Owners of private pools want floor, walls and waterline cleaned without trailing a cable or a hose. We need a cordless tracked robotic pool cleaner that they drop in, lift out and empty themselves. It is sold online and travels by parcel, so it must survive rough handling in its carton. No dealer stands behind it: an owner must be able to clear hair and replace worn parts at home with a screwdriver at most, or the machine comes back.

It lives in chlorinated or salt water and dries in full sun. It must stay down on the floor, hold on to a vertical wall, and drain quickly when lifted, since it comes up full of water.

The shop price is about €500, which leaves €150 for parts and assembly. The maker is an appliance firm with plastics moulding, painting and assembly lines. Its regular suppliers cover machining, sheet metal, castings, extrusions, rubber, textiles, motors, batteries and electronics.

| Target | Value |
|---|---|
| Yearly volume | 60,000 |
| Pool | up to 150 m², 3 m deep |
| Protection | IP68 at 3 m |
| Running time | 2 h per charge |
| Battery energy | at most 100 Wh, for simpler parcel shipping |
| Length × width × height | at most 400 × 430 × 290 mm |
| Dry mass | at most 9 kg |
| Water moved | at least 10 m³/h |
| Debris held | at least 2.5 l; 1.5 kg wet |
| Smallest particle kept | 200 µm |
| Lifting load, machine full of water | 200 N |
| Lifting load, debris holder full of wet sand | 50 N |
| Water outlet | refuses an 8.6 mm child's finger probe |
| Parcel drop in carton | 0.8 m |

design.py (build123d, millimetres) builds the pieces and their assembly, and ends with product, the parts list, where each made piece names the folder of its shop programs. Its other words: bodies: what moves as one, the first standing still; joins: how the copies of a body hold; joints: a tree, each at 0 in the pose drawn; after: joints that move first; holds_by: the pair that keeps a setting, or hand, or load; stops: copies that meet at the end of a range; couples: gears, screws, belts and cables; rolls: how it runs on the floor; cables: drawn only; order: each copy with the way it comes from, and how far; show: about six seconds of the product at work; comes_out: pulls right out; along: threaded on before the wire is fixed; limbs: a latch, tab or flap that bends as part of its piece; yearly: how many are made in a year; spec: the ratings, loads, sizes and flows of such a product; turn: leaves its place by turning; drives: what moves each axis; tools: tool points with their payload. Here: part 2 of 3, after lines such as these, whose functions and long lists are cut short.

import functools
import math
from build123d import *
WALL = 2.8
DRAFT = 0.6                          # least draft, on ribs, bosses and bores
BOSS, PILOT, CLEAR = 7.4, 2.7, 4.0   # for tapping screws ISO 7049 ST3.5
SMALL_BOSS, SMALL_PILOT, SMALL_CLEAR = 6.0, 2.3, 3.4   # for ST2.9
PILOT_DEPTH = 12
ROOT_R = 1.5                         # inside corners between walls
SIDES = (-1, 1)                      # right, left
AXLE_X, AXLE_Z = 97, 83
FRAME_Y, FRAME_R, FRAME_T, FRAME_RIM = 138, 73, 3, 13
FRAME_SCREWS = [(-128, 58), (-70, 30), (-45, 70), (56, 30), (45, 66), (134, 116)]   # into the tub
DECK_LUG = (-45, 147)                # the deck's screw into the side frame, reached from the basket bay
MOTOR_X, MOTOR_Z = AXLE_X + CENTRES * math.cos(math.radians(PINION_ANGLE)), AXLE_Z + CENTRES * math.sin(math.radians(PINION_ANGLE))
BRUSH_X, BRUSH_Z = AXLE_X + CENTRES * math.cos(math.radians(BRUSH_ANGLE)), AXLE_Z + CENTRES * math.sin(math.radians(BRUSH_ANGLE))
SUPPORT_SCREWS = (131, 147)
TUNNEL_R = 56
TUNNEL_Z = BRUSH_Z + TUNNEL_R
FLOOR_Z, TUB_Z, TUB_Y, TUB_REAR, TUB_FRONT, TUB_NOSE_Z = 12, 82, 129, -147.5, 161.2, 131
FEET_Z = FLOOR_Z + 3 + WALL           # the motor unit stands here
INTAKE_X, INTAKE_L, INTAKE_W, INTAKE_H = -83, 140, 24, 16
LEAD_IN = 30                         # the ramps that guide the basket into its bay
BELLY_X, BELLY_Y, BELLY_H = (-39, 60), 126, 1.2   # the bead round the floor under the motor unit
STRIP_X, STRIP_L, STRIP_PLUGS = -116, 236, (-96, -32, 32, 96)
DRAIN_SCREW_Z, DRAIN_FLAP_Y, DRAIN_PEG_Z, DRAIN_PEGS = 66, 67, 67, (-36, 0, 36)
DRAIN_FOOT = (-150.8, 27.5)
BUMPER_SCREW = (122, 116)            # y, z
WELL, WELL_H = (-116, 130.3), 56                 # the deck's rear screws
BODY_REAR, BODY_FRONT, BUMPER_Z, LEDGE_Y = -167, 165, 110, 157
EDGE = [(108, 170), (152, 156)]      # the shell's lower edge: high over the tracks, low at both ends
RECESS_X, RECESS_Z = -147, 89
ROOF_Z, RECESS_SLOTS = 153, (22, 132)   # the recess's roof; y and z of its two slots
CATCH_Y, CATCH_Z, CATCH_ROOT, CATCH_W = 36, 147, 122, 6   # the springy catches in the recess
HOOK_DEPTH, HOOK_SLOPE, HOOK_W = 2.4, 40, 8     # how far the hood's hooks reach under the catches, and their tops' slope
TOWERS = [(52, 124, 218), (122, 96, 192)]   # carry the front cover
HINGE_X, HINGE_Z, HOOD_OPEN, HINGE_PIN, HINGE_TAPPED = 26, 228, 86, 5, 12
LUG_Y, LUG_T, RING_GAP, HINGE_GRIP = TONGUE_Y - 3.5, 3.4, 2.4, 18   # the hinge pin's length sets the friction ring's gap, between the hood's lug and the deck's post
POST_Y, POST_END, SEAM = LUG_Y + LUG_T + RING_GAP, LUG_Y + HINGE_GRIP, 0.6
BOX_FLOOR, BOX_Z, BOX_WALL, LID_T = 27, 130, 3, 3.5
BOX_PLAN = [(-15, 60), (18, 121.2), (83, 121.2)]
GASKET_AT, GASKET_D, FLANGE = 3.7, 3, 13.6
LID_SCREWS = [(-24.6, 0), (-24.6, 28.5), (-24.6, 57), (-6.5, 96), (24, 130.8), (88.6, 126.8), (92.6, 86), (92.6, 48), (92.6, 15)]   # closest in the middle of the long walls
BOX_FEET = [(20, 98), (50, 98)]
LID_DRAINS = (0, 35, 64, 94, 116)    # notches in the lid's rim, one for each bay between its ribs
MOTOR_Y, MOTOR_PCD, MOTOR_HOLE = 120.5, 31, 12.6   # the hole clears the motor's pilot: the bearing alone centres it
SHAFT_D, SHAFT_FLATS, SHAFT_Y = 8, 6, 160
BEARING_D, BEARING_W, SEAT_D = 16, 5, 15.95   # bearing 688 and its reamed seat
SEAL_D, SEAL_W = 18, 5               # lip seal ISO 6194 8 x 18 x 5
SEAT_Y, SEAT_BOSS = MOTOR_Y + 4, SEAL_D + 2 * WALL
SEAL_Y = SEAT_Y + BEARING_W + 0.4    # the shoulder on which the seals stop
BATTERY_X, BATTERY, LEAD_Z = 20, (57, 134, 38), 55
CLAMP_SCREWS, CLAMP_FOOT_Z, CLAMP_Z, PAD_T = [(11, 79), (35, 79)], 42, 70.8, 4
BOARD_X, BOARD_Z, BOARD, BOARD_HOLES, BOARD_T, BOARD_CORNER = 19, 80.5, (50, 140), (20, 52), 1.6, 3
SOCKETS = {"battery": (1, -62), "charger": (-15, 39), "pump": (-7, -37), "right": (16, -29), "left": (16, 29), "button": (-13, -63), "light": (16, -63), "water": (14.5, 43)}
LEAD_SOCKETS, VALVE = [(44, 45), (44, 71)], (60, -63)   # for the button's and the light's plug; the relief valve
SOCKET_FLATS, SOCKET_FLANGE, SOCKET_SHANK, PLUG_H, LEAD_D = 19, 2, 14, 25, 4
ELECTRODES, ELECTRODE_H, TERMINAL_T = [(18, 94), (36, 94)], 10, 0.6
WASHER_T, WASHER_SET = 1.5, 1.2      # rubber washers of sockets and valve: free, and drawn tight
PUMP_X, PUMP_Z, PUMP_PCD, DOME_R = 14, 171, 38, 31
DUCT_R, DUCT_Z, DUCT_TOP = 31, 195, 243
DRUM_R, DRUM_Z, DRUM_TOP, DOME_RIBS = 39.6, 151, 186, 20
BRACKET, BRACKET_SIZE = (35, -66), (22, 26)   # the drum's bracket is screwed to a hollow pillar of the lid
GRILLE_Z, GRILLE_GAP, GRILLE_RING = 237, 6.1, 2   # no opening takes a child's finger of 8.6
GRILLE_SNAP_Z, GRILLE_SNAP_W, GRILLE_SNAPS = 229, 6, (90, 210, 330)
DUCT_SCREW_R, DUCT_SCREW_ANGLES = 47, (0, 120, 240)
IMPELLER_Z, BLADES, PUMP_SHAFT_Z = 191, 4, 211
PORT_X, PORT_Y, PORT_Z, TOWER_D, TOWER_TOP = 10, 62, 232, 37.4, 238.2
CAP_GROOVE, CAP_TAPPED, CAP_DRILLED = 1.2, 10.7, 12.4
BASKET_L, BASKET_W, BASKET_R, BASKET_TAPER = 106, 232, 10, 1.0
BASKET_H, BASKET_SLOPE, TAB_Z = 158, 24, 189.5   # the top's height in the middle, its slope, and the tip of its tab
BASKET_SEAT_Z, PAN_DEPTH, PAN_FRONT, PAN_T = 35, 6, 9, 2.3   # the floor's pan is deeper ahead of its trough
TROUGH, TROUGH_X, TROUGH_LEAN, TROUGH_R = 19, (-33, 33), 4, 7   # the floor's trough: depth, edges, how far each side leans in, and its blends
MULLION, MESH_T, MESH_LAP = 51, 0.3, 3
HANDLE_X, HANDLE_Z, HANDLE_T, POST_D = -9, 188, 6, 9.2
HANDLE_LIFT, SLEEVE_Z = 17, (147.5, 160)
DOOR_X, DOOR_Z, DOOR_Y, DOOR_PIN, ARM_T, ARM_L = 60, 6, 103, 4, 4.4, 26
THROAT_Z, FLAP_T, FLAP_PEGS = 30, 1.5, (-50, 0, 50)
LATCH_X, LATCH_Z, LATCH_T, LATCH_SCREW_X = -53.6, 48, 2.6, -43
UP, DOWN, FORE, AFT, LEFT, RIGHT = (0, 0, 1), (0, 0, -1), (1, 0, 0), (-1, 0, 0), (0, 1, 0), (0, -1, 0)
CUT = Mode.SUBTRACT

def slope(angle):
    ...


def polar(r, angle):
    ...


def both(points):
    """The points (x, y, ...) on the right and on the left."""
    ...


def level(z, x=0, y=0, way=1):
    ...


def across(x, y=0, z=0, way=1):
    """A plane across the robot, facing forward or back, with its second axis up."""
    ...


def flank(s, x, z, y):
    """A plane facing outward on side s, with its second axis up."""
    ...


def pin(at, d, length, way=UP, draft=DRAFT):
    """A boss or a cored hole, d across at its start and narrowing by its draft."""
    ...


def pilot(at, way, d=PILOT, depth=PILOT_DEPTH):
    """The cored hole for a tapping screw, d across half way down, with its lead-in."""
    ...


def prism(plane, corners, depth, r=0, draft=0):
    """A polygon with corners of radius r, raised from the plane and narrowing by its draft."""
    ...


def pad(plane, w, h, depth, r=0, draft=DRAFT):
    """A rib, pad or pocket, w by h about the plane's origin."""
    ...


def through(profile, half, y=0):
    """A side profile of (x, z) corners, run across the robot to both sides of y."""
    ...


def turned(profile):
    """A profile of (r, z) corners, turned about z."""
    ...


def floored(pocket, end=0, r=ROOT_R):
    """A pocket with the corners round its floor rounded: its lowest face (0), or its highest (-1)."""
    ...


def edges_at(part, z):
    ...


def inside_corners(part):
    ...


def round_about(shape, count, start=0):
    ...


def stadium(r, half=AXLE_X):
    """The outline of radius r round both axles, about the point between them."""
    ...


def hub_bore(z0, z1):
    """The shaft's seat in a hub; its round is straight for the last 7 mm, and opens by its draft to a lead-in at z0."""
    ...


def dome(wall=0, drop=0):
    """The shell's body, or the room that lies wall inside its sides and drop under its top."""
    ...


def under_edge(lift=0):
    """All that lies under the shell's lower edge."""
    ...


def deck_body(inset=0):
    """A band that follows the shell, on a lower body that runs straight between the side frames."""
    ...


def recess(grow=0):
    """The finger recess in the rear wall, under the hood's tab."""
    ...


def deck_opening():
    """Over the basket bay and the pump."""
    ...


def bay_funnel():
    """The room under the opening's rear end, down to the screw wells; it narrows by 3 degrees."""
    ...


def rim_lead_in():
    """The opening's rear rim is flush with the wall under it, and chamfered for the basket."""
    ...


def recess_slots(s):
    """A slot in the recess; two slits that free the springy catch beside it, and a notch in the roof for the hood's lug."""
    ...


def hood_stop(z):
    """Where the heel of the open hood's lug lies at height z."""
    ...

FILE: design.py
def make_deck():
    top = EDGE[0][1] - 0.3
    room = deck_body(WALL)
    with BuildPart() as deck:
        add(deck_body().cut(room.fillet(ROOT_R, [e for e in room.edges() if e.bounding_box().min.Z > 150])))
        ledge = (dome(1.5) & under_edge(-0.3)).solid().cut(under_edge(-2.1))
        add((ledge & pad(level(150), 400, 2 * LEDGE_Y, 30, draft=0)).solid())                         # the shell closes on this ledge, so that the pump draws from below
        add(deck_opening(), mode=CUT)
        add((recess(WALL) & deck_body(WALL / 2).fuse(pad(level(140, -146), 9, 140, EDGE[1][1] - 141, draft=0))).solid())
        add(recess(), mode=CUT)
        roof = pad(level(ROOF_Z, RECESS_X - 4), 10, 128, EDGE[1][1] - 0.4 - ROOF_Z, draft=0)
        add((roof & dome(WALL + 0.4, WALL)).solid())
        add([rim_lead_in(), *[slot for s in SIDES for slot in recess_slots(s)]], mode=CUT)
        nose = RECESS_X - 0.3 - HOOK_DEPTH
        barb = [(RECESS_X + 0.5, CATCH_Z), (nose, CATCH_Z), (nose, CATCH_Z + 0.8), (RECESS_X + 0.5, ROOF_Z)]
        add([through(barb, CATCH_W / 2, s * CATCH_Y) for s in SIDES])
        add(pad(across(BODY_REAR - 1, 0, TUB_Z), 30, 5, 2.4, 1, 0), mode=CUT)                         # a notch over the drain cover
        add(pad(level(EDGE[1][1], 156, way=-1), 9, 14, 1, 1), mode=CUT)                               # clears the scar of the front cover's gate
        for s in SIDES:
            extrude(flank(s, 0, AXLE_Z, FRAME_Y - 0.2) * stadium(FRAME_R + 0.3), 20, mode=CUT)
            for corners in ([(-170, 108), (-127, 149), (-127, 165), (-170, 165)], [(127, 149), (149, TUB_NOSE_Z + 0.3), (170, TUB_NOSE_Z + 0.3), (170, 165), (127, 165)]):
                cheek = through(corners, 2, s * (FRAME_Y - 1.5)) & pad(level(166, 0, s * (FRAME_Y - 1.5), -1), 400, WALL - 0.2, 62)
                add((cheek & deck_body(WALL / 2)).solid())                                            # cheeks close the corners beside the side frames
            x, y = WELL[0], s * WELL[1]                                                               # screw wells in the bay's corners
            add(pin((x, y, TUB_Z), 11.8, WELL_H, UP, -DRAFT))
            add((pad(level(170, x - 27, y, -1), 46, 2.8, 60) & deck_body(WALL / 2)).solid().cut(bay_funnel()))
            add([pin((x, y, TUB_Z + WALL), 7.6, WELL_H, UP, -DRAFT), pin((x, y, TUB_Z), CLEAR, WALL, UP, 0)], mode=CUT)
            x, z = DECK_LUG                                                                           # lugs for the side frames
            add([pad(level(top, x, s * (FRAME_Y - 1.7), -1), 12.4, 3.2, top - z + 6), pad(level(top, x, s * (FRAME_Y + 0.5), -1), 12, 5, WALL, draft=0)])
            add([pad(level(top - 1, x + dx, s * (FRAME_Y + 5), -1), 1.8, 11.6, top - 2 - AXLE_Z - FRAME_R) for dx in (-4.5, 4.5)])
            add(pin((x, s * (FRAME_Y - 0.5), z), 10, 0.5, (0, s, 0), 60))
            add(pin((x, s * FRAME_Y, z), CLEAR, 4, (0, -s, 0), 0), mode=CUT)
            with BuildSketch(flank(s, HINGE_X, HINGE_Z, POST_Y - 1), mode=Mode.PRIVATE) as post:      # hinge posts
                Circle(6.5)
                Polygon((-6.45, 0.7), (-14, top - HINGE_Z - 1), (14, top - HINGE_Z - 1), (6.45, 0.7), align=None)
            lean = (HINGE_Z - top + 2) * slope(DRAFT)
            add((Solid.extrude(post.sketch.face(), (0, s * 4, 0)) & pad(level(top - 2, HINGE_X, s * (POST_Y - lean + 10)), 40, 20, 80)).solid())
            add(pin((HINGE_X, s * (POST_Y + 3), HINGE_Z), 10.6, POST_END - POST_Y - 3, (0, s, 0)))
            add(prism(across(HINGE_X - 1), [(s * (POST_Y + 2), top - 1), (s * (POST_Y + 24), top - 1), (s * (POST_Y + 8), HINGE_Z - 4), (s * (POST_Y + 2), HINGE_Z - 4)], 2))
            add([pad(flank(s, HINGE_X, z, POST_Y + 3), 17, 1.8, 5) for z in (184, 198, 212)])
            add(pin((HINGE_X, s * LUG_Y, HINGE_Z), HINGE_PIN + 0.2, HINGE_GRIP, (0, s, 0), 0), mode=CUT)
            stop = [(hood_stop(219) - 3.2, top - 1), (hood_stop(211) + 0.6, top - 1), (hood_stop(211), 211), (hood_stop(219), 219), (hood_stop(219) - 2.6, 219)]
            add((through(stop, 3.9, s * (POST_Y - 2.9)) & pad(level(top - 2, HINGE_X, s * (POST_Y + 3.7)), 40, 20, 80)).solid())   # the open hood rests on it
            y, z = BUMPER_SCREW
            add([pin((BODY_FRONT + 1, s * y, z), CLEAR, 6, AFT, 0), pin((BODY_FRONT - 0.8, s * y, z), 7.4, 2, FORE, 0)], mode=CUT)
        for x, y, z in both(TOWERS):                                                                  # hollow, screwed from below
            add(pin((x, y, z), 12.4, z - 150, DOWN, -1).cut(under_edge(-1.5)))
            fillet([e for e in deck.edges(Select.NEW) if e.center().Z < top + 0.1], ROOT_R)
            add([pin((x, y, z - WALL), 8.2, z - 150, DOWN, -1), pin((x, y, z), CLEAR, WALL, DOWN, 0)], mode=CUT)
    return deck.part


# ======================================================================== tub
def tunnel(r):
    """The room of radius r round the brushes, open forward and downward."""
    at = lambda angle: (BRUSH_X + polar(r, angle)[0], BRUSH_Z + polar(r, angle)[1])
    with BuildSketch(Plane.XZ.offset(-160)) as side:
        with BuildLine():
            roof = ThreePointArc(at(179), at(135), at(90))
            Polyline(roof @ 1, (200, BRUSH_Z + r), (200, 0), (at(179)[0] - at(179)[1] * slope(1), 0), roof @ 0)
        make_face()
    return Solid.extrude(side.sketch.face(), (0, -320, 0))


def tub_profile(inset, top, lean=0):
    return [(TUB_REAR + inset, top), (TUB_REAR + inset + lean, 27 + inset * 0.45), (-130 + inset * 0.37, FLOOR_Z + inset), (100, FLOOR_Z + inset), (100, top)]


def drain_windows():
    return [pad(across(TUB_REAR - 1, s * DRAIN_FLAP_Y + y, 52), 31, 16, 5.5, 2) for s in SIDES for y in DRAIN_PEGS]


def make_tub():
    """Floor pan with the brush tunnel; its flanks are sunk behind the side frames."""
    floor, roof, sunk = FLOOR_Z + WALL, TUNNEL_Z + WALL, FRAME_Y - TUB_Y
    with BuildPart() as tub:
        add([through(tub_profile(0, TUB_Z), FRAME_Y), through([(-164.2, TUB_Z), (-164.2, TUB_Z - 2.2), (TUB_REAR, TUB_Z - WALL), (TUB_REAR, TUB_Z)], FRAME_Y)])
        add((tunnel(TUNNEL_R + WALL) & through([(60, FLOOR_Z), (TUB_FRONT, FLOOR_Z), (TUB_FRONT, 120), (60, 120)], FRAME_Y)).solid())
        add(tunnel(TUNNEL_R), mode=CUT)
        room = through(tub_profile(WALL, TUB_Z + 1, 0.8), FRAME_Y) & pad(level(TUB_Z + 1, way=-1), 400, 2 * (TUB_Y - WALL), 80, draft=0.8)
        add(room.solid().cut(tunnel(TUNNEL_R + WALL)), mode=CUT)
        add(through([(TUB_FRONT - WALL - 0.2, roof - 1), (TUB_FRONT, roof - 1), (TUB_FRONT, TUB_NOSE_Z), (TUB_FRONT - WALL + 0.2, TUB_NOSE_Z)], FRAME_Y))
        add(pad(level(floor, INTAKE_X), INTAKE_W + 4.6, INTAKE_L + 4.6, INTAKE_H, 5, 1))               # intake throat
        for s in SIDES:
            outline = [(s * x, z) for x, z in tub_profile(WALL, TUB_Z - WALL)[:3] + [(BRUSH_X - TUNNEL_R - 3.4, floor), (BRUSH_X - TUNNEL_R - 2.7, 58), (71.6, TUB_Z - WALL)]]
            add(prism(flank(-s, 0, 0, -FRAME_Y), outline, sunk, draft=1), mode=CUT)
        fillet(inside_corners(tub.part), ROOT_R)
        for s in SIDES:
            add([pin((x, s * TUB_Y, z), BOSS, sunk, (0, s, 0)) for x, z in FRAME_SCREWS[:-1]])
            add(pad(flank(s, WELL[0], TUB_Z - 7.5, TUB_Y), BOSS, 12, 5))
            add(prism(flank(-s, 0, 0, -FRAME_Y), [(s * x, z) for x, z in [(122, roof - 1), (TUB_FRONT, roof - 1), (TUB_FRONT, TUB_NOSE_Z), (134, TUB_NOSE_Z)]], WALL))   # cheeks of the nose
            x, z = FRAME_SCREWS[-1]
            add(pad(level(roof, x, s * (FRAME_Y - 7)), BOSS, 11, z + 3.6 - roof))
            y, z = BUMPER_SCREW
            add(pad(level(roof, TUB_FRONT - 6.5, s * y), 12, BOSS - 0.6, z + 3.4 - roof))
            add(pin((TUB_FRONT - 1, s * y, z), BOSS - 0.6, 1.7, FORE))
        for s in SIDES:
            add([pilot((x, s * FRAME_Y, z), (0, -s, 0), depth=10.8) for x, z in FRAME_SCREWS], mode=CUT)
            add([pilot((WELL[0], s * WELL[1], TUB_Z), DOWN, depth=11.5), pilot((TUB_FRONT + 0.7, s * BUMPER_SCREW[0], BUMPER_SCREW[1]), AFT, depth=11.4)], mode=CUT)
        chamfer(tub.edges().filter_by_position(Axis.Z, floor + INTAKE_H - 0.01, floor + INTAKE_H + 0.01).filter_by(lambda e: abs(e.center().X - INTAKE_X) < INTAKE_W), 1.4)   # leads the basket on
        add([pad(level(FLOOR_Z, INTAKE_X), INTAKE_W, INTAKE_L, WALL + INTAKE_H, 3, 1), pad(level(FLOOR_Z, INTAKE_X), INTAKE_W + 4, INTAKE_L + 4, 2.2, 5, 45)], mode=CUT)
        add([pad(level(floor, INTAKE_X, s * 96), 44, 2, BASKET_SEAT_Z - TROUGH - floor) for s in SIDES])   # the basket stands on these
        for s in SIDES:                                                                                # ramped ribs guide the basket from the sides and the front
            ramp = prism(across(-130), [(s * (TUB_Y - WALL), TUB_Z), (s * (TUB_Y - WALL - 30 * slope(LEAD_IN)), TUB_Z - 30), (s * 100, TUB_Z)], 100)
            add([pad(level(floor, INTAKE_X + x, s * (TUB_Y - 6.6)), 2.4, 11.4, TUB_Z - floor).cut(ramp) for x in (-28, 28)])
            x = INTAKE_X + BASKET_L / 2 + 0.5
            guide = through([(x, floor), (x + 10.6, floor), (x + 8.6, 58), (x + 0.3 + 12 * slope(LEAD_IN), 58), (x + 0.3, 46)], 2, s * 60)
            add((guide & pad(level(floor, x, s * 60), 30, 2.4, 50)).solid())
        (x0, x1), y = BELLY_X, BELLY_Y
        add(pad(level(FLOOR_Z, (x0 + x1) / 2, way=-1), x1 - x0, 2 * y, BELLY_H, 6, 20).cut(pad(level(FLOOR_Z, (x0 + x1) / 2 + 8, way=-1), x1 - x0 + 8, 2 * y - 8, BELLY_H, 3, -20)))
        add(pin((0, 0, FLOOR_Z), 7, BELLY_H, DOWN, 20))                                                # the sprue's pad
        for x, y in both(BOX_FEET):                                                                    # feet of the motor unit, screwed from below
            add(pin((x, y, floor), 13, 3, UP, 3))
            add([pin((x, y, FLOOR_Z), 8.2, 3, UP, 2), pin((x, y, FLOOR_Z + 3), CLEAR, WALL, UP, 0)], mode=CUT)
        add([pad(level(floor, -29, y), 36, 1.8, 5) for y in (-60, 0, 60)] + [pad(level(floor, -12), 1.8, 2 * TUB_Y - 6, 4)])
        add([pin((STRIP_X, y, FLOOR_Z), 4, WALL, UP, 0) for y in STRIP_PLUGS] + [pin((x, 0, TUNNEL_Z), CLEAR, WALL, UP, 0) for x in SUPPORT_SCREWS], mode=CUT)
        add(drain_windows(), mode=CUT)
        add([pin((TUB_REAR, s * DRAIN_FLAP_Y + y, DRAIN_PEG_Z), 3.2, 5, AFT) for s in SIDES for y in DRAIN_PEGS])   # the drain flaps hang on these
        add(pin((TUB_REAR, 0, DRAIN_SCREW_Z), BOSS, 12.5, AFT))
        add(pilot((TUB_REAR - 12.5, 0, DRAIN_SCREW_Z), FORE), mode=CUT)
    return tub.part


def drain_skin(inset=0, past=0):
    """What lies ahead of the drain cover's outer face, or of a face inset from it."""
    half, (x, z) = FRAME_Y - 0.3 + past, DRAIN_FOOT
    with BuildSketch(Plane.XZ.offset(-half)) as side:
        with BuildLine():
            face = ThreePointArc((BODY_REAR + inset, TUB_Z - 0.3), (-163 + inset * 1.05, 51), (x + inset * 1.25, z))
            Polyline(face @ 1, (-130, z), (-130, TUB_Z - 0.3), face @ 0)
        make_face()
    return Solid.extrude(side.sketch.face(), (0, -2 * half, 0))


def make_drain_cover():
    """The lower rear panel: a row of slots on each side, and tubes that hold the drain flaps on their pegs."""
    with BuildPart() as cover:
        add(drain_skin().cut(drain_skin(2.3, 1)))
        tubes = [pin((TUB_REAR - 1.4, s * DRAIN_FLAP_Y + y, DRAIN_PEG_Z), 6.4, 20, AFT, -DRAFT) for s in SIDES for y in DRAIN_PEGS]
        add([(tube & drain_skin(1)).solid() for tube in tubes + [pin((TUB_REAR - 12.5, 0, DRAIN_SCREW_Z), 12.4, 10, AFT, -1)]])
        add([pin((TUB_REAR - 1.4, s * DRAIN_FLAP_Y + y, DRAIN_PEG_Z), 3.5, 14.5, AFT) for s in SIDES for y in DRAIN_PEGS], mode=CUT)
        add([pin((TUB_REAR - 12.5 - WALL, 0, DRAIN_SCREW_Z), 8, 8, AFT, -1), pin((TUB_REAR - 12.5, 0, DRAIN_SCREW_Z), CLEAR, WALL, AFT, 0)], mode=CUT)
        add([pad(across(-166, s * (17 + 14.6 * k), 41), 11, 19.5, 20, 2, 1) for s in SIDES for k in range(8)], mode=CUT)
    return cover.part


def make_drain_flap():
    """Sucked shut by the pump; lets the water out when the robot is lifted."""
    with BuildPart() as flap:
        with BuildSketch():
            with Locations((0, -10.5)):
                RectangleRounded(110, 31, 3)
            with Locations([(y, 0) for y in DRAIN_PEGS]):
                Circle(1.6, mode=CUT)
        extrude(amount=1.5)
    return flap.part


def make_strip():
    """The slit squeegee behind the intake; four plugs are pulled through the floor."""
    plug = turned([(0, -1), (2.05, -1), (2.05, WALL), (2.7, WALL), (2.7, WALL + 0.6), (1.2, WALL + 4), (0, WALL + 4)])
    with BuildPart() as strip:
        add(through([(-5, 0), (5, 0), (5, -2.2), (1.4, -2.6), (0.7, -11), (-0.7, -11), (-1.4, -2.6), (-5, -2.2)], STRIP_L / 2))
        add([pad(level(-3.5, 0, k * STRIP_L / 6, -1), 6, 1.2, 9, draft=0) for k in range(-2, 3)], mode=CUT)
        add([Pos(0, y) * plug for y in STRIP_PLUGS])
    return strip.part


# ======================================================================== sealed motor unit
def box_corners(offset):
    """The corners of the box's inside, with each wall moved out by offset."""
    corners = [Vector(x, y) for x, y in BOX_PLAN] + [Vector(x, -y) for x, y in reversed(BOX_PLAN)]
    normals = [Vector(a.Y - b.Y, b.X - a.X).normalized() for a, b in zip(corners, corners[1:] + corners[:1])]
    moved = [c + (m + n) * (offset / (1 + m.dot(n))) for c, m, n in zip(corners, normals[-1:] + normals[:-1], normals)]
    return [(c.X, c.Y) for c in moved]


def box_slab(offset, z, depth, draft=0.8):
    """The box's outline, offset and carried up from z, or down if depth is negative."""
    return prism(level(z, way=1 if depth > 0 else -1), box_corners(offset), abs(depth), 4 + offset, draft)


def lid_screws():
    return sorted(set(both(LID_SCREWS)))


def motor_screws():
    return [(MOTOR_X + x, MOTOR_Z + z) for x, z in (polar(MOTOR_PCD / 2, 45 + 90 * k) for k in range(4))]


def make_motor_box():
    floor, reach = BOX_FLOOR + BOX_WALL, FRAME_Y + FRAME_T - SEAT_Y
    with BuildPart() as box:
        add([box_slab(BOX_WALL, BOX_Z, BOX_FLOOR - BOX_Z), box_slab(FLANGE, BOX_Z, -4.4)])
        fillet(inside_corners(box.part), ROOT_R)
        add([pad(flank(s, MOTOR_X, MOTOR_Z + 1, MOTOR_Y + 1), 39, 41, 3, draft=0) for s in SIDES])
        add(floored(box_slab(0, BOX_Z, floor - BOX_Z).cut(tunnel(TUNNEL_R + 7))), mode=CUT)
        add([pad(flank(s, x, MOTOR_Z - 3, MOTOR_Y), 6.4, 36, 1.5, draft=0) for s in SIDES for x, z in motor_screws() if z > MOTOR_Z])   # the gearmotors' seats
        add([pad(level(floor, -12.3, y), 6.6, 2, 30) for y in (-40, 40)] + [pad(level(floor, BATTERY_X + BATTERY[0] / 2 + 9.5, y), 18, 2, 18) for y in (-40, 40)])
        add([pad(level(floor, BATTERY_X + 4, s * (BATTERY[1] / 2 + 1.6)), 36, 2, 8) for s in SIDES])
        brace = [(-16.3, BOX_FLOOR + 24), (-19, BOX_FLOOR + 24), (-27, BOX_Z - 4), (-16.3, BOX_Z - 4)]
        add([(through(brace, 2, y) & pad(level(BOX_Z - 4, -22, y, -1), 20, 2.9, 80)).solid() for y in (-38, 0, 38)])
        add([pad(level(BOX_FLOOR, 26, y, -1), 80, 2, 6) for y in (-55, -18, 18, 55)] + [pad(level(BOX_FLOOR, 35, way=-1), 2, 236, 5), pin((35, 0, BOX_FLOOR), 5, BOX_FLOOR - FEET_Z, DOWN)])
        add(tunnel(TUNNEL_R + 4), mode=CUT)
        add(floored(box_slab(GASKET_AT + 1.9, BOX_Z, -2.35, 1).cut(box_slab(GASKET_AT - 1.9, BOX_Z - 2.35, 2.35, 1)), 0, 0.6), mode=CUT)
        add([pin((x, y, BOX_Z - 4), BOSS, 7.5, DOWN) for x, y in lid_screws()])
        add([pin((x, y, BOX_FLOOR), BOSS + 0.4, BOX_FLOOR - FEET_Z, DOWN) for x, y in both(BOX_FEET)] + [pin((x, y, floor), 6, 1.2, UP, 30) for x, y in both(BOX_FEET)])
        add([pin((x, y, floor), BOSS, CLAMP_FOOT_Z - floor) for x, y in both(CLAMP_SCREWS)])
        add([pilot((x, y, BOX_Z), DOWN, depth=10.3) for x, y in lid_screws()] + [pilot((x, y, CLAMP_FOOT_Z), DOWN) for x, y in both(CLAMP_SCREWS)], mode=CUT)
        add([pilot((x, y, FEET_Z), UP, depth=11.2) for x, y in both(BOX_FEET)], mode=CUT)
        for s in SIDES:
            add(pin((MOTOR_X, s * SEAT_Y, MOTOR_Z), SEAT_BOSS + 0.08, reach, (0, s, 0)))                # holds a bearing and two greased seals
            for d, y0, y1 in ((SEAT_D, SEAT_Y, SEAL_Y), (SEAL_D, SEAL_Y, SEAT_Y + reach)):             # the bearing passes clear of the seals' bore
                add([pin((MOTOR_X, s * y0, MOTOR_Z), d, y1 - y0, (0, s, 0), 0), pin((MOTOR_X, s * y1, MOTOR_Z), d + 0.8, 0.4, (0, -s, 0), 45)], mode=CUT)
            add(pin((MOTOR_X, s * SEAT_Y, MOTOR_Z), SEAT_D - 0.25, 1.2, (0, -s, 0), 59), mode=CUT)    # the drill's cone: only the outer ring seats
            add([pin((x, s * SEAT_Y, z), d, 4, (0, -s, 0), 0) for (x, z), d in [((MOTOR_X, MOTOR_Z), MOTOR_HOLE), *((spot, 3.3) for spot in motor_screws())]], mode=CUT)
    return box.part


def make_gasket():
    """A round cord, squeezed by 22% in the box's groove."""
    path = box_slab(GASKET_AT, 0, 1).faces().sort_by(Axis.Z)[0].outer_wire()
    start = path.order_edges()[0]
    with BuildPart() as gasket:
        with BuildSketch(Plane(start @ 0, z_dir=start % 0)):
            Circle(GASKET_D / 2)
        sweep(path=path)
    return gasket.part


def duct_screws():
    return [(PUMP_X + x, y) for x, y in (polar(DUCT_SCREW_R, angle) for angle in DUCT_SCREW_ANGLES)]


def socket_keys(x, y, z):
    """Two ribs beside a socket's hexagon, which take the torque of its cap or plug."""
    return [pad(level(z, x, y + s * (SOCKET_FLATS / 2 + 1.1)), 10, 2, WASHER_SET + SOCKET_FLANGE - 0.3) for s in SIDES]


def pillar_room(wall=BOX_WALL):
    return pad(level(BOX_Z, *BRACKET), *(size - 2 * wall for size in BRACKET_SIZE), DRUM_Z - BOX_WALL - BOX_Z, 4.8 - wall, 1)


def make_motor_lid():
    """With the pump motor's ribbed dome, the bracket's pillar and the tower of the charging port. The electrodes stand on posts, over any puddle."""
    top, crown, seat = BOX_Z + LID_T, PUMP_Z + LID_T, PORT_Z - WASHER_SET
    with BuildPart() as lid:
        add([box_slab(FLANGE, BOX_Z, LID_T), pin((PUMP_X, 0, top), 2 * DOME_R, crown - top, UP, 1), pin((PUMP_X, 0, crown), SEAL_D + 6.4, 12.5)])
        add([pad(level(top, *BRACKET), *BRACKET_SIZE, DRUM_Z - top, 4.5, 1), pin((PORT_X, PORT_Y, top), TOWER_D, TOWER_TOP - top)])
        fillet([e for e in edges_at(lid.part, top) + edges_at(lid.part, crown) if e.is_interior], ROOT_R)
        add(box_slab(-0.25, BOX_Z, -3.5, 1).cut(box_slab(-2.3, BOX_Z - 3.5, 3.5, 1), pad(level(BOX_Z, -14, way=-1), 10, 30, 5, draft=-2)))   # pilot lip
        drains = [pad(level(top, 35, y), 130, 5, 6, draft=-2) for y in {s * y for y in LID_DRAINS for s in SIDES}]
        add(box_slab(5.2, top, 5).cut(box_slab(3, top + 5, -5)).cut(pad(level(top, -19), 10, 50, 6, draft=-1)).cut(*drains).solids())
        rear = BOX_PLAN[0][0] - FLANGE + 0.05                                                          # fins lead the basket past the flange
        fin = [(rear, top), (rear + 17, top), (rear + 16.6, top + 16), (rear + 16 * slope(LEAD_IN), top + 16)]
        add([(through(fin, 2, y) & pad(level(top, rear, y), 40, 2.2, 20)).solid() for _, y in duct_screws()[1:]])
        add([pin((x, y, top), 8.4, ELECTRODE_H, UP, 1) for x, y in ELECTRODES] + [key for x, y in LEAD_SOCKETS for key in socket_keys(x, y, top)])
        ribs = [(50, 22), (50, -22), (50, -48), (44, -77), (52, 86), (8, 108), (8, -108)]             # from x to the front rim, at y
        add([pad(level(top, (x + 86.5) / 2, y), 86.5 - x, 2.2, 7) for x, y in ribs] + [pad(level(top, 72), 2.2, 249, 6)])
        add([Pos(PUMP_X, 0) * rib for rib in round_about(pad(level(top, (DOME_R + DRUM_R) / 2 - 0.8), DRUM_R - DOME_R + 1.4, 2, DRUM_Z - top), DOME_RIBS, 180 / DOME_RIBS)])
        add(pillar_room().cut(pin((*BRACKET, DRUM_Z), BOSS, PILOT_DEPTH + 3, DOWN)), mode=CUT)
        add([pin((x, y, top), BOSS, DRUM_Z - top) for x, y in duct_screws()])
        add([pin((PUMP_X, 0, BOX_Z), 2 * DOME_R - 6, PUMP_Z - BOX_Z, UP, 1), pin((PUMP_X, 0, PUMP_Z), 20.2, 2.2, UP, 0), pin((PUMP_X, 0, PUMP_Z), SHAFT_D + 1, 6, UP, 0)], mode=CUT)
        add([pin((PUMP_X, 0, PUMP_Z + 5), SEAL_D, 12, UP, 0), pin((PUMP_X, 0, crown + 12.5), SEAL_D + 1.2, 0.6, DOWN, 45)], mode=CUT)
        add([pin((PUMP_X + x, y, PUMP_Z), 4.3, LID_T, UP, 0) for x, y in (polar(PUMP_PCD / 2, 45 + 90 * k) for k in range(4))], mode=CUT)
        add([pin((PORT_X, PORT_Y, BOX_Z), TOWER_D - 5.4, seat - BOX_Z - 3), pin((PORT_X, PORT_Y, seat), 12.2, 3, DOWN, 0)], mode=CUT)
        add([pin((PORT_X, PORT_Y, seat), TOWER_D - 6.8, 8, UP, -1), pad(level(seat, PORT_X - TOWER_D / 2), 8, 1.6, 8, draft=-2)], mode=CUT)   # its rim fills the hood's hole, and drains by a slit
        add(socket_keys(PORT_X, PORT_Y, seat))
        add([pin((x, y, BOX_Z), d, LID_T, UP, 0) for spots, d in ((lid_screws(), CLEAR), ([*LEAD_SOCKETS, VALVE], 12.2)) for x, y in spots], mode=CUT)
        add([pin((x, y, BOX_Z), 3.3, LID_T + ELECTRODE_H, UP, 0) for x, y in ELECTRODES], mode=CUT)
        add([pilot((x, y, DRUM_Z), DOWN, depth=16) for x, y in duct_screws()] + [pilot((*BRACKET, DRUM_Z), DOWN)], mode=CUT)
    return lid.part


def board_holes():
    return [(BOARD_X + sx * BOARD_HOLES[0], sy * BOARD_HOLES[1]) for sx in SIDES for sy in SIDES]


def make_battery_clamp():
    """A bridge over the battery that also carries the main board."""
    half, top = BATTERY[1] / 2 + 1.2, CLAMP_Z + WALL
    hat = [(half + 1.7, CLAMP_FOOT_Z), (85, CLAMP_FOOT_Z), (85, CLAMP_FOOT_Z + WALL), (half + 4.1, CLAMP_FOOT_Z + WALL), (half + WALL, top)]
    hat += [(-y, z) for y, z in reversed(hat)] + [(-half, CLAMP_Z), (half, CLAMP_Z)]
    outline = [(-6, 62), (5, 86), (44, 86)]
    with BuildPart() as clamp:
        add((prism(across(-20), hat, 80) & prism(level(CLAMP_FOOT_Z), outline + [(x, -y) for x, y in reversed(outline)], 40, draft=DRAFT)).solid())
        add([pin((x, y, top), SMALL_BOSS, BOARD_Z - top) for x, y in board_holes()] + [pad(level(top, BOARD_X + x), 1.8, 2 * half, 2.6) for x in (-12, 12)])
        add([pilot((x, y, BOARD_Z), DOWN, SMALL_PILOT, 8.5) for x, y in board_holes()] + [pin((x, y, CLAMP_FOOT_Z), CLEAR, WALL, UP, 0) for x, y in both(CLAMP_SCREWS)], mode=CUT)
        add(pad(level(LEAD_Z - 4, BOARD_X + SOCKETS["battery"][0], -half - 1.5), 13, 6, 30, 1, -1), mode=CUT)   # the battery's leads pass here
    return clamp.part


def make_battery_pad():
    """Squeezed by 30% between battery and clamp."""
    with BuildPart() as foam:
        with BuildSketch():
            RectangleRounded(30, 120, 3)
        extrude(amount=PAD_T)
    return foam.part


def make_main_board():
    with BuildPart() as board:
        with BuildSketch():
            RectangleRounded(*BOARD, BOARD_CORNER)
            with GridLocations(2 * BOARD_HOLES[0], 2 * BOARD_HOLES[1], 2, 2):
                Circle(1.6, mode=CUT)
        extrude(amount=BOARD_T)
    return board.part


# ======================================================================== pump: origins on its axis, at floor level
def blade_section(k, corners):
    """Section k of a blade, from (r, height over its middle) corners; the first and the last lean 4 degrees, where the mould's halves shut."""
    return Wire.make_polygon([(r, dz * slope(4) * (1 - k / 2), IMPELLER_Z + 18 - 3 * k + dz) for r, dz in corners]).rotate(Axis.Z, 16.5 * k)


def blade(r0, r1, below, above):
    """A helicoid of 65 mm pitch between two radii, from below its middle surface to above it."""
    return Solid.make_loft([blade_section(k, ((r0, -below), (r1, -below), (r1, above), (r0, above))) for k in range(5)])


def blade_root():
    """Under a blade the hub's draft runs the other way."""
    return Solid.make_loft([blade_section(k, ((10.2, 3 * k - 18), (11.3, 3 * k - 18), (11.7, 0), (10.2, 0))) for k in range(5)])


def make_impeller():
    """An axial propeller on the motor's flats; it lifts the water as it turns anticlockwise, seen from above."""
    height = PUMP_SHAFT_Z + WALL - IMPELLER_Z
    with BuildPart() as impeller:
        add([pin((0, 0, IMPELLER_Z), 22.4, height, UP, 1.2), *round_about(blade(10.4, DUCT_R - 3, 1.1, 1.1), BLADES), *round_about(blade_root(), BLADES)])
        add(pin((0, 0, IMPELLER_Z), 18, height - WALL, UP, 1.2).cut(pin((0, 0, PUMP_SHAFT_Z), 13, height, DOWN, 1.2)), mode=CUT)
        add([hub_bore(IMPELLER_Z, PUMP_SHAFT_Z), pin((0, 0, PUMP_SHAFT_Z), 3.3, WALL, UP, 0)], mode=CUT)
    return impeller.part


def snap_planes(z):
    """Behind each of the grille's barbs, facing outward along the nearest axis."""
    spots = [polar(DUCT_R - 2, angle) for angle in GRILLE_SNAPS]
    return [(across(x, y, z, 1 if x > 0 else -1) if abs(x) > abs(y) else flank(1, x, z, y)).offset(-4) for x, y in spots]

def make_duct():
    """Outlet tube, on six legs and a tall drum that stands on the dome's ribs; the impeller passes through it.
    Water enters between the legs and between the ribs: 3200 mm2, for a bore of 2700."""
    bore, x = DRUM_R - WALL, BRACKET[0] - PUMP_X
    leg = [(bore, DRUM_TOP), (DRUM_R - 0.6, DRUM_TOP), (36.4, DUCT_Z), (32, DUCT_Z + 7), (30.4, DUCT_Z + 7), (30.4, DUCT_Z), (DUCT_R + 0.6, DUCT_Z)]
    with BuildPart() as duct:
        with BuildSketch(Plane.XZ):
            Polygon((DUCT_R - 1.7, DUCT_Z), (DUCT_R + 0.6, DUCT_Z), (DUCT_R + 0.1, GRILLE_Z), (DUCT_R - 1.6, GRILLE_Z), (DUCT_R - 2.2, GRILLE_Z - 1), align=None)
            Polygon((bore + 0.4, DRUM_Z), (DRUM_R, DRUM_Z), (DRUM_R - 0.4, DRUM_TOP), (bore, DRUM_TOP), align=None)
        revolve()
        add(round_about((through(leg, 3) & pad(level(DRUM_TOP, 35), 14, 2.8, 45)).solid(), 6))
        add([pad(level(DRUM_Z, DUCT_SCREW_R - 2), 14, 11, WALL, 1).rotate(Axis.Z, angle) for angle in DUCT_SCREW_ANGLES])
        end, hollow = BRACKET[1] - BRACKET_SIZE[1] / 2, pin((0, 0, DRUM_Z), 2 * DRUM_R - 2, 30, UP, 0)
        gusset = prism(across(0), [(-18, DRUM_Z + 1), (end + 18, DRUM_Z + 1), (end + 18, DRUM_Z + 4), (-38, DRUM_Z + 13), (-18, DRUM_Z + 13)], 60)
        gusset = (gusset & pad(level(DRUM_Z, x + BRACKET_SIZE[0] / 2 - 2, end / 2), 2, -end, 20)).solid()
        add([piece.cut(hollow) for piece in (pad(level(DRUM_Z, x, end / 2 - 8), BRACKET_SIZE[0], -end - 16, WALL, 3), gusset)])
        add([pin((*spot, DRUM_Z), CLEAR, WALL, UP, 0) for spot in (*[polar(DUCT_SCREW_R, angle) for angle in DUCT_SCREW_ANGLES], (x, BRACKET[1]))], mode=CUT)
        skin = turned([(DUCT_R - 1, DUCT_Z), (DUCT_R + 1.6, DUCT_Z), (DUCT_R + 1.4, GRILLE_Z), (DUCT_R - 1, GRILLE_Z)])
        add([(pad(plane, GRILLE_SNAP_W + 1, 12, 12) & skin).solid() for plane in snap_planes(GRILLE_SNAP_Z - 11)])   # a raised pad under the window of each barb
        add([pad(plane, GRILLE_SNAP_W + 1, 4, 12, draft=0) for plane in snap_planes(GRILLE_SNAP_Z - 2)], mode=CUT)
    return duct.part


def make_grille():
    """Three rings on six long spokes, and six short ones that hold the outermost ring. With the hood open its three barbs are pressed in, and it lifts off to clear the impeller."""
    rings = [(r, r + GRILLE_RING) for r in (GRILLE_GAP / 2 + k * (GRILLE_GAP + GRILLE_RING) for k in range(3))]
    rim, r, z = rings[-1][1] + GRILLE_GAP, DUCT_R - 2.55, GRILLE_SNAP_Z - 0.2
    snap = [(r - 1.4, GRILLE_Z + 1), (r - 1.2, z - 3.2), (r, z - 3.2), (r + 1, z - 0.8), (r + 1, z), (r, z), (r, GRILLE_Z + 1)]
    with BuildPart() as grille:
        with BuildSketch(Plane.XZ):
            for r0, r1, top in (*[(*ring, DUCT_TOP - 0.5) for ring in rings], (rim, DUCT_R + 0.1, DUCT_TOP)):
                Polygon((r0, GRILLE_Z), (r1, GRILLE_Z), (r1 - 0.1, top), (r0 + 0.1, top), align=None)
        revolve()
        add(round_about(pad(level(GRILLE_Z, 16.8), 25.6, 2, 5.5, draft=1), 6))
        add(round_about(pad(level(GRILLE_Z, 24.9), 9.4, 2, 5.5, draft=1), 6, 30))
        leg = (through(snap, GRILLE_SNAP_W) & pad(level(GRILLE_Z + 1, r, way=-1), 8, GRILLE_SNAP_W, 20)).solid()
        add([leg.rotate(Axis.Z, angle) for angle in GRILLE_SNAPS])
    return grille.part


def port_cap(bore):
    """The knurled cap, less the bore that is given."""
    with BuildPart() as cap:
        add([pin((0, 0, 0), 20.4, 15.2), pin((0, 0, 15.2), 14.4, 5.8, UP, 2)])
        add(round_about(pad(level(0, 10.2), 1.6, 1.7, 14.2), 14))
        add([bore, pin((0, 0, 0), 17.6, CAP_GROOVE), pin((0, 0, CAP_DRILLED), 10, 5, UP, 2), pin((0, 0, 21), 10, 1.2, DOWN, 2)], mode=CUT)
    return cap.part


def make_port_cap():
    """Screws onto the charging socket, M14 x 1, and seats with its O-ring squeezed by 20%."""
    return port_cap(turned([(0, 0), (7, 0), (7, CAP_TAPPED), (6.5, CAP_TAPPED), (6.5, CAP_DRILLED), (0, CAP_DRILLED + 6.5 * slope(31))]))


# ======================================================================== filter basket
def basket_body(inset=0):
    c, s = polar(1, BASKET_SLOPE)
    above = pad(Plane((0, 0, BASKET_H - inset / c), x_dir=(c, 0, s), z_dir=(-s, 0, c)), 300, 300, 100, draft=0)
    body = pad(level(0), BASKET_L - 2 * inset, BASKET_W - 2 * inset, 200, draft=BASKET_TAPER)
    body = body.fillet(BASKET_R - inset, [e for e in body.edges() if e.bounding_box().size.Z > 100]).cut(above).solid()
    return body.fillet(5 - inset, [e for e in body.edges() if e.bounding_box().min.Z > 100])


def basket_wall(x, y):
    """The inner face of the wall that looks along (x, y); its first axis is level."""
    c, s = polar(1, BASKET_TAPER)
    return Plane((x * (BASKET_L / 2 - WALL), y * (BASKET_W / 2 - WALL), 0), x_dir=(-y, x, 0), z_dir=(x * c, y * c, s))


def basket_roof():
    c, s = polar(1, BASKET_SLOPE)
    return Plane((0, 0, BASKET_H - WALL / c), x_dir=(c, 0, s), z_dir=(-s, 0, c))


SIDE_WINDOWS = {-1: (31, 126), 1: (31, 166)}        # rear, front
END_WINDOWS, END_SPAN, END_TOP = [(16, 42), (47.5, 94), (99.5, None)], (-30, 37), 144
ROOF_WINDOWS = [(-41, -11.5), (-6.5, 41)]
COLUMNS = [(s * a, s * b) for s in SIDES for a, b in ((2.2, MULLION - 2.2), (MULLION + 2.2, 100))]


def end_outline(z0, z1, grow=0):
    x0, x1 = END_SPAN[0] - grow, END_SPAN[1] + grow
    top = lambda x: (z1 or END_TOP + x * slope(BASKET_SLOPE)) + grow
    return [(x0, z0 - grow), (x1, z0 - grow), (x1, top(x1)), (x0, top(x0))]


def mesh_panel(corners, holes=()):
    """Polyester mesh of 180 microns, die cut."""
    with BuildPart() as mesh:
        with BuildSketch():
            Polygon(*corners, align=None)
            for spot in holes:
                with Locations(spot):
                    Circle(7.2, mode=CUT)
        extrude(amount=MESH_T, dir=UP)
    return mesh.part


def side_mesh(way):
    half, (z0, z1) = COLUMNS[-1][1] + MESH_LAP, SIDE_WINDOWS[way]
    return mesh_panel([(-half, z0 - MESH_LAP), (half, z0 - MESH_LAP), (half, z1 + MESH_LAP), (-half, z1 + MESH_LAP)])


def make_rear_mesh():
    return side_mesh(-1)


def make_front_mesh():
    return side_mesh(1)


def make_end_mesh():
    return mesh_panel(end_outline(END_WINDOWS[0][0], None, MESH_LAP))


def make_top_mesh():
    along = lambda x: x / polar(1, BASKET_SLOPE)[0]
    half, x0, x1 = COLUMNS[-1][1] + MESH_LAP, along(ROOF_WINDOWS[0][0]) - MESH_LAP, along(ROOF_WINDOWS[1][1]) + MESH_LAP
    return mesh_panel([(x0, -half), (x1, -half), (x1, half), (x0, half)], [(along(HANDLE_X), s * MULLION) for s in SIDES])


def mesh_places():
    """Rear, front, right end, left end and top."""
    return [basket_wall(-1, 0).location, basket_wall(1, 0).location, basket_wall(0, -1).location, basket_wall(0, 1).location * Pos(0, 0, MESH_T) * Rot(0, 180, 0), basket_roof().location]


def meshes():
    return [place * mesh for place, mesh in zip(mesh_places(), (make_rear_mesh(), make_front_mesh(), make_end_mesh(), make_end_mesh(), make_top_mesh()))]


def make_basket():
    """The frame, moulded over its five mesh panels, whose edges lie 3 mm deep in it; open underneath. Filled PP shrinks little, so the mesh stays flat."""
    roof = lambda x: BASKET_H + x * slope(BASKET_SLOPE)
    with BuildPart() as basket:
        add(basket_body().cut(basket_body(WALL)))
        for way, (z0, z1) in SIDE_WINDOWS.items():
            add([prism(basket_wall(way, 0).offset(-0.5), [(a, z0), (b, z0), (b, z1), (a, z1)], 4, draft=-2) for a, b in COLUMNS], mode=CUT)
        for s in SIDES:
            add([prism(basket_wall(0, s).offset(-0.5), [(-s * x, z) for x, z in end_outline(*span)], 4, draft=-2) for span in END_WINDOWS], mode=CUT)
        add([pad(level(190, (x0 + x1) / 2, (a + b) / 2, -1), x1 - x0 + 0.6, abs(b - a) + 0.6, 60, 1.5).cut(basket_body(WALL + 0.5)) for x0, x1 in ROOF_WINDOWS for a, b in COLUMNS], mode=CUT)
        under = pad(basket_roof().offset(-30), 200, 300, 30 + MESH_T, draft=0)
        for s in SIDES:
            foot, mouth = [(HANDLE_X, s * MULLION, z) for z in SLEEVE_Z]                               # the handle's post slides in this sleeve
            add((pin(mouth, POST_D + 8.6, 20, DOWN, -1) & pad(basket_roof(), 200, 300, WALL, draft=0)).solid())
            add([pin(mouth, POST_D + 4, 14, DOWN, -1).cut(under), (pin(foot, POST_D + 3.2, 8, UP, -1) & under).solid(), pin((35, s * MULLION, roof(35) + 8), 9.4, 14, DOWN, -1).cut(under)])
            spine = through([(x, roof(x) + up) for x, up in ((-47, -1), (46, -1), (40, 5), (-40, 5))], 3, s * MULLION)   # ribs that carry the handle
            add((spine & pad(level(roof(-47) - 1, 0, s * MULLION), 120, 3.1, 50)).solid().cut(pin(mouth, POST_D + 1.4, 8, UP, -2)))
            add([pin(mouth, POST_D + 0.6, SLEEVE_Z[1] - SLEEVE_Z[0], DOWN), pin(mouth, POST_D + 1.4, 0.6, DOWN, 45), pin((35, s * MULLION, roof(35) + 8), 5, 7, DOWN, 1)], mode=CUT)
            add(pin((HANDLE_X, s * 100, roof(HANDLE_X) - 1.5), 3.6, 8, UP, 6))                         # a peg at each end of the roof
            with BuildSketch(Plane.XZ.offset(-s * (DOOR_Y - 2.1) - 3), mode=Mode.PRIVATE) as lug:                      # lugs of the floor's hinge
                with Locations((DOOR_X, DOOR_Z)):
                    Circle(4.6)
                Polygon((51.5, DOOR_Z - 4.6), (DOOR_X, DOOR_Z - 4.6), (DOOR_X + 4.3, DOOR_Z + 1.6), (DOOR_X + 1.5, 20), (51.5, 30), align=None)
            add((Solid.extrude(lug.sketch.face(), (0, -6, 0)) & pad(across(51, s * (DOOR_Y - 2.1), 18), 3.7, 50, 20)).solid())
            add(pin((DOOR_X, s * DOOR_Y, DOOR_Z), DOOR_PIN + 0.25, 5, (0, -s, 0), 0), mode=CUT)
        with BuildSketch(Plane.YZ.offset(43)):                                                         # tab that the shut hood holds down
            with Locations((0, TAB_Z - 8)):
                Circle(8)
            Polygon((-8.3, 175.5), (8.3, 175.5), (8, TAB_Z - 8), (-8, TAB_Z - 8), align=None)
        extrude(amount=3)
        barb = [(-51.5, LATCH_Z), (LATCH_X - LATCH_T, LATCH_Z), (LATCH_X - LATCH_T, LATCH_Z - 1), (-51.5, LATCH_Z - 10)]
        add([through(barb, 1.5, s * 4) for s in SIDES])                                               # the barb, flush with the latch: a ledge on two ramps, on their seat
        add(pad(across(-51.5, 0, LATCH_Z - 0.9, -1), 8, 1.8, LATCH_T - LATCH_X - 52, draft=0))
        add(prism(basket_wall(-1, 0), [(-8, 28), (8, 28), (8, LATCH_Z + 3), (-8, LATCH_Z + 3)], WALL - 0.1, draft=2))
        add(meshes(), mode=CUT)
    return basket.part


def throat(grow=0):
    """The basket's inlet, which drops over the tub's throat."""
    return pad(level(-TROUGH), INTAKE_W + 5.6 + 2 * grow, INTAKE_L + 5.6 + 2 * grow, TROUGH + THROAT_Z, 5 + grow, 1)


@functools.cache
def pan(inset=0):
    """The floor's body, or the room in it: the trough for sand runs from end to end, flush with the frame's walls, and blends into the pan."""
    shift, (x0, x1) = inset * slope(37), TROUGH_X
    step = [(x0 + shift, inset - PAN_DEPTH), (x0 + TROUGH_LEAN + shift, inset - TROUGH), (x1 - TROUGH_LEAN - shift, inset - TROUGH), (x1 - shift, inset - PAN_FRONT)]
    with BuildSketch(Plane.XZ) as side:
        Polygon((-BASKET_L, 1), (-BASKET_L, inset - PAN_DEPTH), *step, (BASKET_L, inset - PAN_FRONT), (BASKET_L, 1), align=None)
        fillet(side.vertices().group_by(Axis.Y)[0], TROUGH_R - inset)
        fillet([v for v in side.vertices() if abs(v.X) < BASKET_L and v.Y > -PAN_FRONT - 0.1], TROUGH_R + inset)
    outline = pad(level(0, way=-1), BASKET_L - 2 * inset, BASKET_W - 2 * inset, TROUGH + 1, BASKET_R - inset, BASKET_TAPER)
    body = (outline & Solid.extrude(side.sketch.face().moved(Pos(0, BASKET_W)), (0, -2 * BASKET_W, 0))).solid()
    rim = [e for e in body.edges() if e.bounding_box().max.Z < inset - PAN_DEPTH + 0.1 and (abs(e.center().Y) > 100 or abs(e.center().X) > 45)]
    return body.fillet(3 - inset, rim)


def make_basket_floor():
    """A shallow pan, hinged along the front edge; the inlet stands in its trough."""
    back, tip = LATCH_X - 5.8, -PAN_DEPTH - 5.6
    shroud = [(back, 0), (back - tip * slope(LEAD_IN), tip), (LATCH_X + 5, -PAN_DEPTH), (LATCH_X + 5, 20), (back + 7 * slope(LEAD_IN), 20), (back, 13)]
    lip = lambda inset, z, h, draft: pad(level(z, way=1 if h > 0 else -1), BASKET_L - 2 * inset, BASKET_W - 2 * inset, abs(h), BASKET_R - inset, draft)
    with BuildPart() as floor:
        add(pan().cut(pan(PAN_T)))
        tongue = lip(WALL + 0.7, 0, 3, 4).fuse(lip(1.5, 0, PAN_T - PAN_DEPTH - 0.3, 4))                # a lip laps inside the frame's rear wall
        add(tongue.cut(lip(WALL + 2.1, 3, -8, 1), pad(level(-PAN_DEPTH, TROUGH_X[0] + 44), 100, 300, 12, draft=-2)))
        add([throat(2.1), *[pad(level(1 - TROUGH, 19.5, y), 8.6, 3.8, TROUGH + THROAT_Z - 1).intersect(pan(1).fuse(pad(level(-1), 100, 200, 40))).solid() for y in FLAP_PEGS]])
        peg = turned([(0, 0), (1.35, 0), (1.35, FLAP_T + 0.05), (1.58, FLAP_T + 0.1), (1.58, FLAP_T + 0.6), (0.9, FLAP_T + 2.5), (0, FLAP_T + 2.5)])   # the flap is buttoned onto these
        add([Pos(20, y, THROAT_Z) * peg for y in FLAP_PEGS])
        add([throat(), pad(level(-TROUGH), INTAKE_W + 8, INTAKE_L + 8, 2.3, 6.2, LEAD_IN)], mode=CUT)
        blocks = [pad(level(-WALL, LATCH_X - 1.8), 8, 42, WALL, 2, 0), pad(level(0, LATCH_X - 2.7), 6.2, 42, 20, 2)] + [pad(level(-WALL, LATCH_X, s * 14, -1), 14, 2.2, -tip).cut(pan(1)) for s in SIDES]
        add([(block & through(shroud, 22)).solid() for block in blocks])                               # shroud of the latch, ramped above, on two skids
        add([pad(level(-WALL, LATCH_X - 1.65), 3.7, 22.6, WALL, draft=0), pad(level(20, LATCH_X - 0.5, way=-1), 6.6, 37, 20)], mode=CUT)
        add(pin((LATCH_SCREW_X, 0, PAN_T - PAN_DEPTH), SMALL_BOSS, 7.5))
        add(pilot((LATCH_SCREW_X, 0, -PAN_DEPTH), UP, SMALL_PILOT, 8.2), mode=CUT)
        for s in SIDES:
            with BuildSketch(flank(s, DOOR_X, DOOR_Z, DOOR_Y + 0.2)):
                with Locations((0, 5.4 - ARM_L / 2)):
                    SlotOverall(ARM_L, 10.8, rotation=90)
                Polygon(*[(-s * x, z) for x, z in ((0, -3), (5.3, -3), (8, 3), (8, 7.2), (5.4, 7.2), (0, 3))][::-s], align=None)   # heel: the stop of the open floor
            extrude(amount=ARM_T)
            y = s * (DOOR_Y + 0.2 + ARM_T / 2)                                                         # a web ties the arm to the trough
            web = through([(24, 0), (DOOR_X - 3, 0), (DOOR_X - 3, -14), (24, -14)], ARM_T, y) & pad(level(0, 40, y, -1), 40, 3, 15)
            add([web.solid().cut(pan(1)), pad(level(0, DOOR_X - 4.2, y, -1), 8.4, ARM_T, WALL, draft=0)])
            add(pin((DOOR_X, s * DOOR_Y, DOOR_Z), DOOR_PIN - 0.04, ARM_T + 1, (0, s, 0), 0), mode=CUT)
    return floor.part


def make_latch():
    """A springy leaf on the floor; its window drops over the frame's barb, and 4 N at its tip free it."""
    x, back, sole = LATCH_X, LATCH_X - LATCH_T, -PAN_DEPTH - LATCH_T
    side = [(x, 0.04 - PAN_DEPTH), (LATCH_SCREW_X + 5, -0.11 - PAN_DEPTH), (LATCH_SCREW_X + 5, sole + 0.2), (back, sole), (back, 53), (x - 3.3, 55), (x - 3.3, 63), (back, 64.5), (x, 60)]
    with BuildPart() as latch:
        add((through(side, 12) & pad(across(x - 4, 0, 28.4), 22, 75.2, 22, 3)).solid())
        add([pad(across(x - 4, 0, LATCH_Z - 8), 14, 16.6, 5, 1, 0), pad(level(0, LATCH_SCREW_X + 2, way=-1), 7.4, SMALL_CLEAR, 10, draft=0)], mode=CUT)
    return latch.part


def make_basket_handle():
    """A flat bar on two sliding posts; origin in the middle of its top. Pulled up against the washers under them, it leaves 28 mm for the fingers."""
    drop, sunk = HANDLE_Z - SLEEVE_Z[0], HANDLE_Z - HANDLE_LIFT - SLEEVE_Z[1]
    with BuildPart() as handle:
        add(pad(level(-HANDLE_T), 15, 2 * MULLION + 20, HANDLE_T, 7, 2))
        fillet(handle.edges().group_by(Axis.Z)[-1], 2)
        add(pad(level(-HANDLE_T), 10.6, 2 * MULLION - 16, HANDLE_T - 2.4, 3, 2), mode=CUT)
        add([pin((0, s * MULLION, -HANDLE_T), POST_D, drop - HANDLE_T, DOWN) for s in SIDES])
        add([pad(level(-HANDLE_T, 0, s * MULLION, -1), 2.4, POST_D + 4, sunk - HANDLE_T) for s in SIDES])   # it sinks onto these ribs
        add([pilot((0, s * MULLION, -drop), UP, 3.1, drop - 3.6) for s in SIDES], mode=CUT)
    return handle.part


def make_intake_flap():
    """Lifts with the flow, and keeps the debris in when the pump stops."""
    with BuildPart() as flap:
        with BuildSketch():
            with Locations((4, 0)):
                RectangleRounded(42, INTAKE_L + 10, 4)
            with Locations([(20, y) for y in FLAP_PEGS]):
                Circle(1.2, mode=CUT)
        extrude(amount=FLAP_T)
    return flap.part


# ======================================================================== bought parts, to their catalogue sizes
def revolved(profile):
    with BuildPart() as part:
        with BuildSketch(Plane.XZ):
            Polygon(*profile, align=None)
        revolve()
    return part.part


def ring(bore, outside, width):
    return revolved([(bore / 2, 0), (outside / 2, 0), (outside / 2, width), (bore / 2, width)])


def pan_screw(d, length, head, height, point):
    """Cross-recessed pan head; the shank points down."""
    with BuildPart() as screw:
        add(turned([(0, -length), (d / 2 - point * 0.5, -length), (d / 2, point - length), (d / 2, 0), (head / 2, 0), (head / 2, height * 0.55), (head * 0.33, height), (0, height)]))
        add([pad(level(height, way=-1), w, h, height * 0.6, draft=0) for w, h in ((d, d / 5), (d / 5, d))], mode=CUT)
    return screw.part


def make_screw():
    return pan_screw(3.5, 13, 6.6, 2.9, 2.8)


def make_handle_screw():
    return pan_screw(4.2, 13, 8, 3.5, 3.4)


def make_small_screw():
    return pan_screw(2.9, 9.5, 5.5, 2.4, 2.3)


def make_m3_screw():
    return pan_screw(3, 10, 5.6, 2.4, 0.4)


def make_electrode():
    return pan_screw(3, 20, 5.6, 2.4, 0.4)


def make_m4_screw():
    return pan_screw(4, 10, 8, 3.1, 0.5)


def nut(d, flats, height):
    with BuildPart() as part:
        with BuildSketch():
            RegularPolygon(flats / 2, 6, major_radius=False)
            Circle(d / 2, mode=CUT)
        extrude(amount=height)
    return part.part


def make_m3_nut():
    return nut(3, 5.5, 2.4)


def make_lock_nut():
    return nut(12, 15, 3)


def make_switch_nut():
    return nut(16, 19, 3)


def make_m3_sealing_washer():
    return ring(3.05, 6.8, 1)


def make_m4_sealing_washer():
    return ring(4.05, 8.2, 1)


def make_handle_washer():
    return ring(4.3, 12, 1)


def make_rubber_washer():
    return ring(12, 15, WASHER_T)


def make_ring_terminal():
    """Its crimp barrel points to the right."""
    with BuildPart() as terminal:
        add([ring(3.2, 5.6, TERMINAL_T), pad(level(0, 0, -5.7), 2.4, 7.6, TERMINAL_T, draft=0), pin((0, -5, TERMINAL_T - 1.4), 2.4, 4.5, RIGHT, 0)])
    return terminal.part


def o_ring(bore, cord):
    with BuildPart() as part:
        Torus((bore + cord) / 2, cord / 2)
    return part.part


def make_friction_ring():
    return o_ring(8, 3)


def make_port_ring():
    return o_ring(14, 1.5)


def grooved_pin(d, length):
    """ISO 8745. The ridges beside its three grooves stand 0.1 proud and bite into the plastic; they are left off."""
    with BuildPart() as part:
        add(turned([(0, 0), (d * 0.4, 0), (d / 2, d / 10), (d / 2, length - d / 10), (d * 0.4, length), (0, length)]))
        add(round_about(prism(level(length / 2), [(d * 0.4, 0), (d * 0.6, -d / 8), (d * 0.6, d / 8)], length / 2), 3), mode=CUT)
    return part.part


def make_hinge_pin():
    """A binding post with a slotted head. Its screw seats on its end, and so draws lug and post together on the friction ring."""
    r = HINGE_PIN / 2
    with BuildPart() as post:
        add(turned([(0, -1.8), (3.5, -1.8), (4.75, -1), (4.75, 0), (r, 0), (r, HINGE_GRIP - 0.5), (r - 0.2, HINGE_GRIP), (0, HINGE_GRIP)]))
        add([pin((0, 0, HINGE_GRIP), 4, HINGE_TAPPED, DOWN, 0), pad(level(-1.8), 10, 1, 0.8, draft=0)], mode=CUT)
    return post.part


def make_floor_pin():
    return grooved_pin(DOOR_PIN, 10)


def make_bearing_inner_ring():
    return ring(SHAFT_D, 10.6, BEARING_W)


def make_bearing_outer_ring():
    return ring(10.8, BEARING_D, BEARING_W)


def make_lip_seal():
    lip, case = SHAFT_D / 2, SEAL_D / 2 + 0.1
    return revolved([(lip + 0.5, 0), (case, 0), (case, SEAL_W), (case - 1.3, SEAL_W), (case - 1.3, 1.5), (lip + 1.5, 1.5), (lip + 1.2, 4.4), (lip + 0.3, 4.4), (lip - 0.15, 3.4)])


def motor_case(profile, bolt_circle, thread):
    with BuildPart() as case:
        add(turned(profile))
        add([pin((*polar(bolt_circle / 2, 45 + 90 * k), 0), thread, 8, DOWN, 0) for k in range(4)], mode=CUT)
    return case.part


def motor_shaft(length, flat):
    """The motor's maker cuts it to length, with two flats and an M3 thread in its end. The tip's cone and the flats' run-out lead the seals on."""
    r, half = SHAFT_D / 2, SHAFT_FLATS / 2
    with BuildPart() as shaft:
        add(turned([(0, -20), (r, -20), (r, length - 1.5), (r - 0.6, length), (0, length)]))
        add(round_about(through([(r + 0.4, length - flat - 3.2), (half + flat * slope(DRAFT), length - flat), (half, length), (r + 0.4, length)], r), 2), mode=CUT)
        add(pin((0, 0, length), 3, 10, DOWN, 0), mode=CUT)
    return shaft.part


def make_gearmotor():
    """37 mm gearbox, brushed motor and Hall encoder."""
    return motor_case([(0, -20), (4.03, -20), (4.03, 3), (6, 3), (6, 0), (18.5, 0), (18.5, -30), (17.9, -30), (17.9, -86), (17, -87), (17, -96), (0, -96)], MOTOR_PCD, 3)


def make_gearmotor_shaft():
    return motor_shaft(SHAFT_Y - MOTOR_Y, 17.5)


def make_pump_motor():
    """52 mm, with two ball bearings."""
    return motor_case([(0, -20), (4.03, -20), (4.03, 2), (10, 2), (10, 0), (26, 0), (26, -73), (24, -75), (9, -75), (9, -78), (0, -78)], PUMP_PCD, 4)


def make_pump_shaft():
    return motor_shaft(PUMP_SHAFT_Z - PUMP_Z, 21)


def make_battery():
    """Twelve 18650 cells and their protection board, in shrink sleeve."""
    with BuildPart() as pack:
        with BuildSketch(Plane.XZ):
            RectangleRounded(BATTERY[0], BATTERY[2], 9, align=(Align.CENTER, Align.MIN))
        extrude(amount=BATTERY[1] / 2, both=True)
    return pack.part
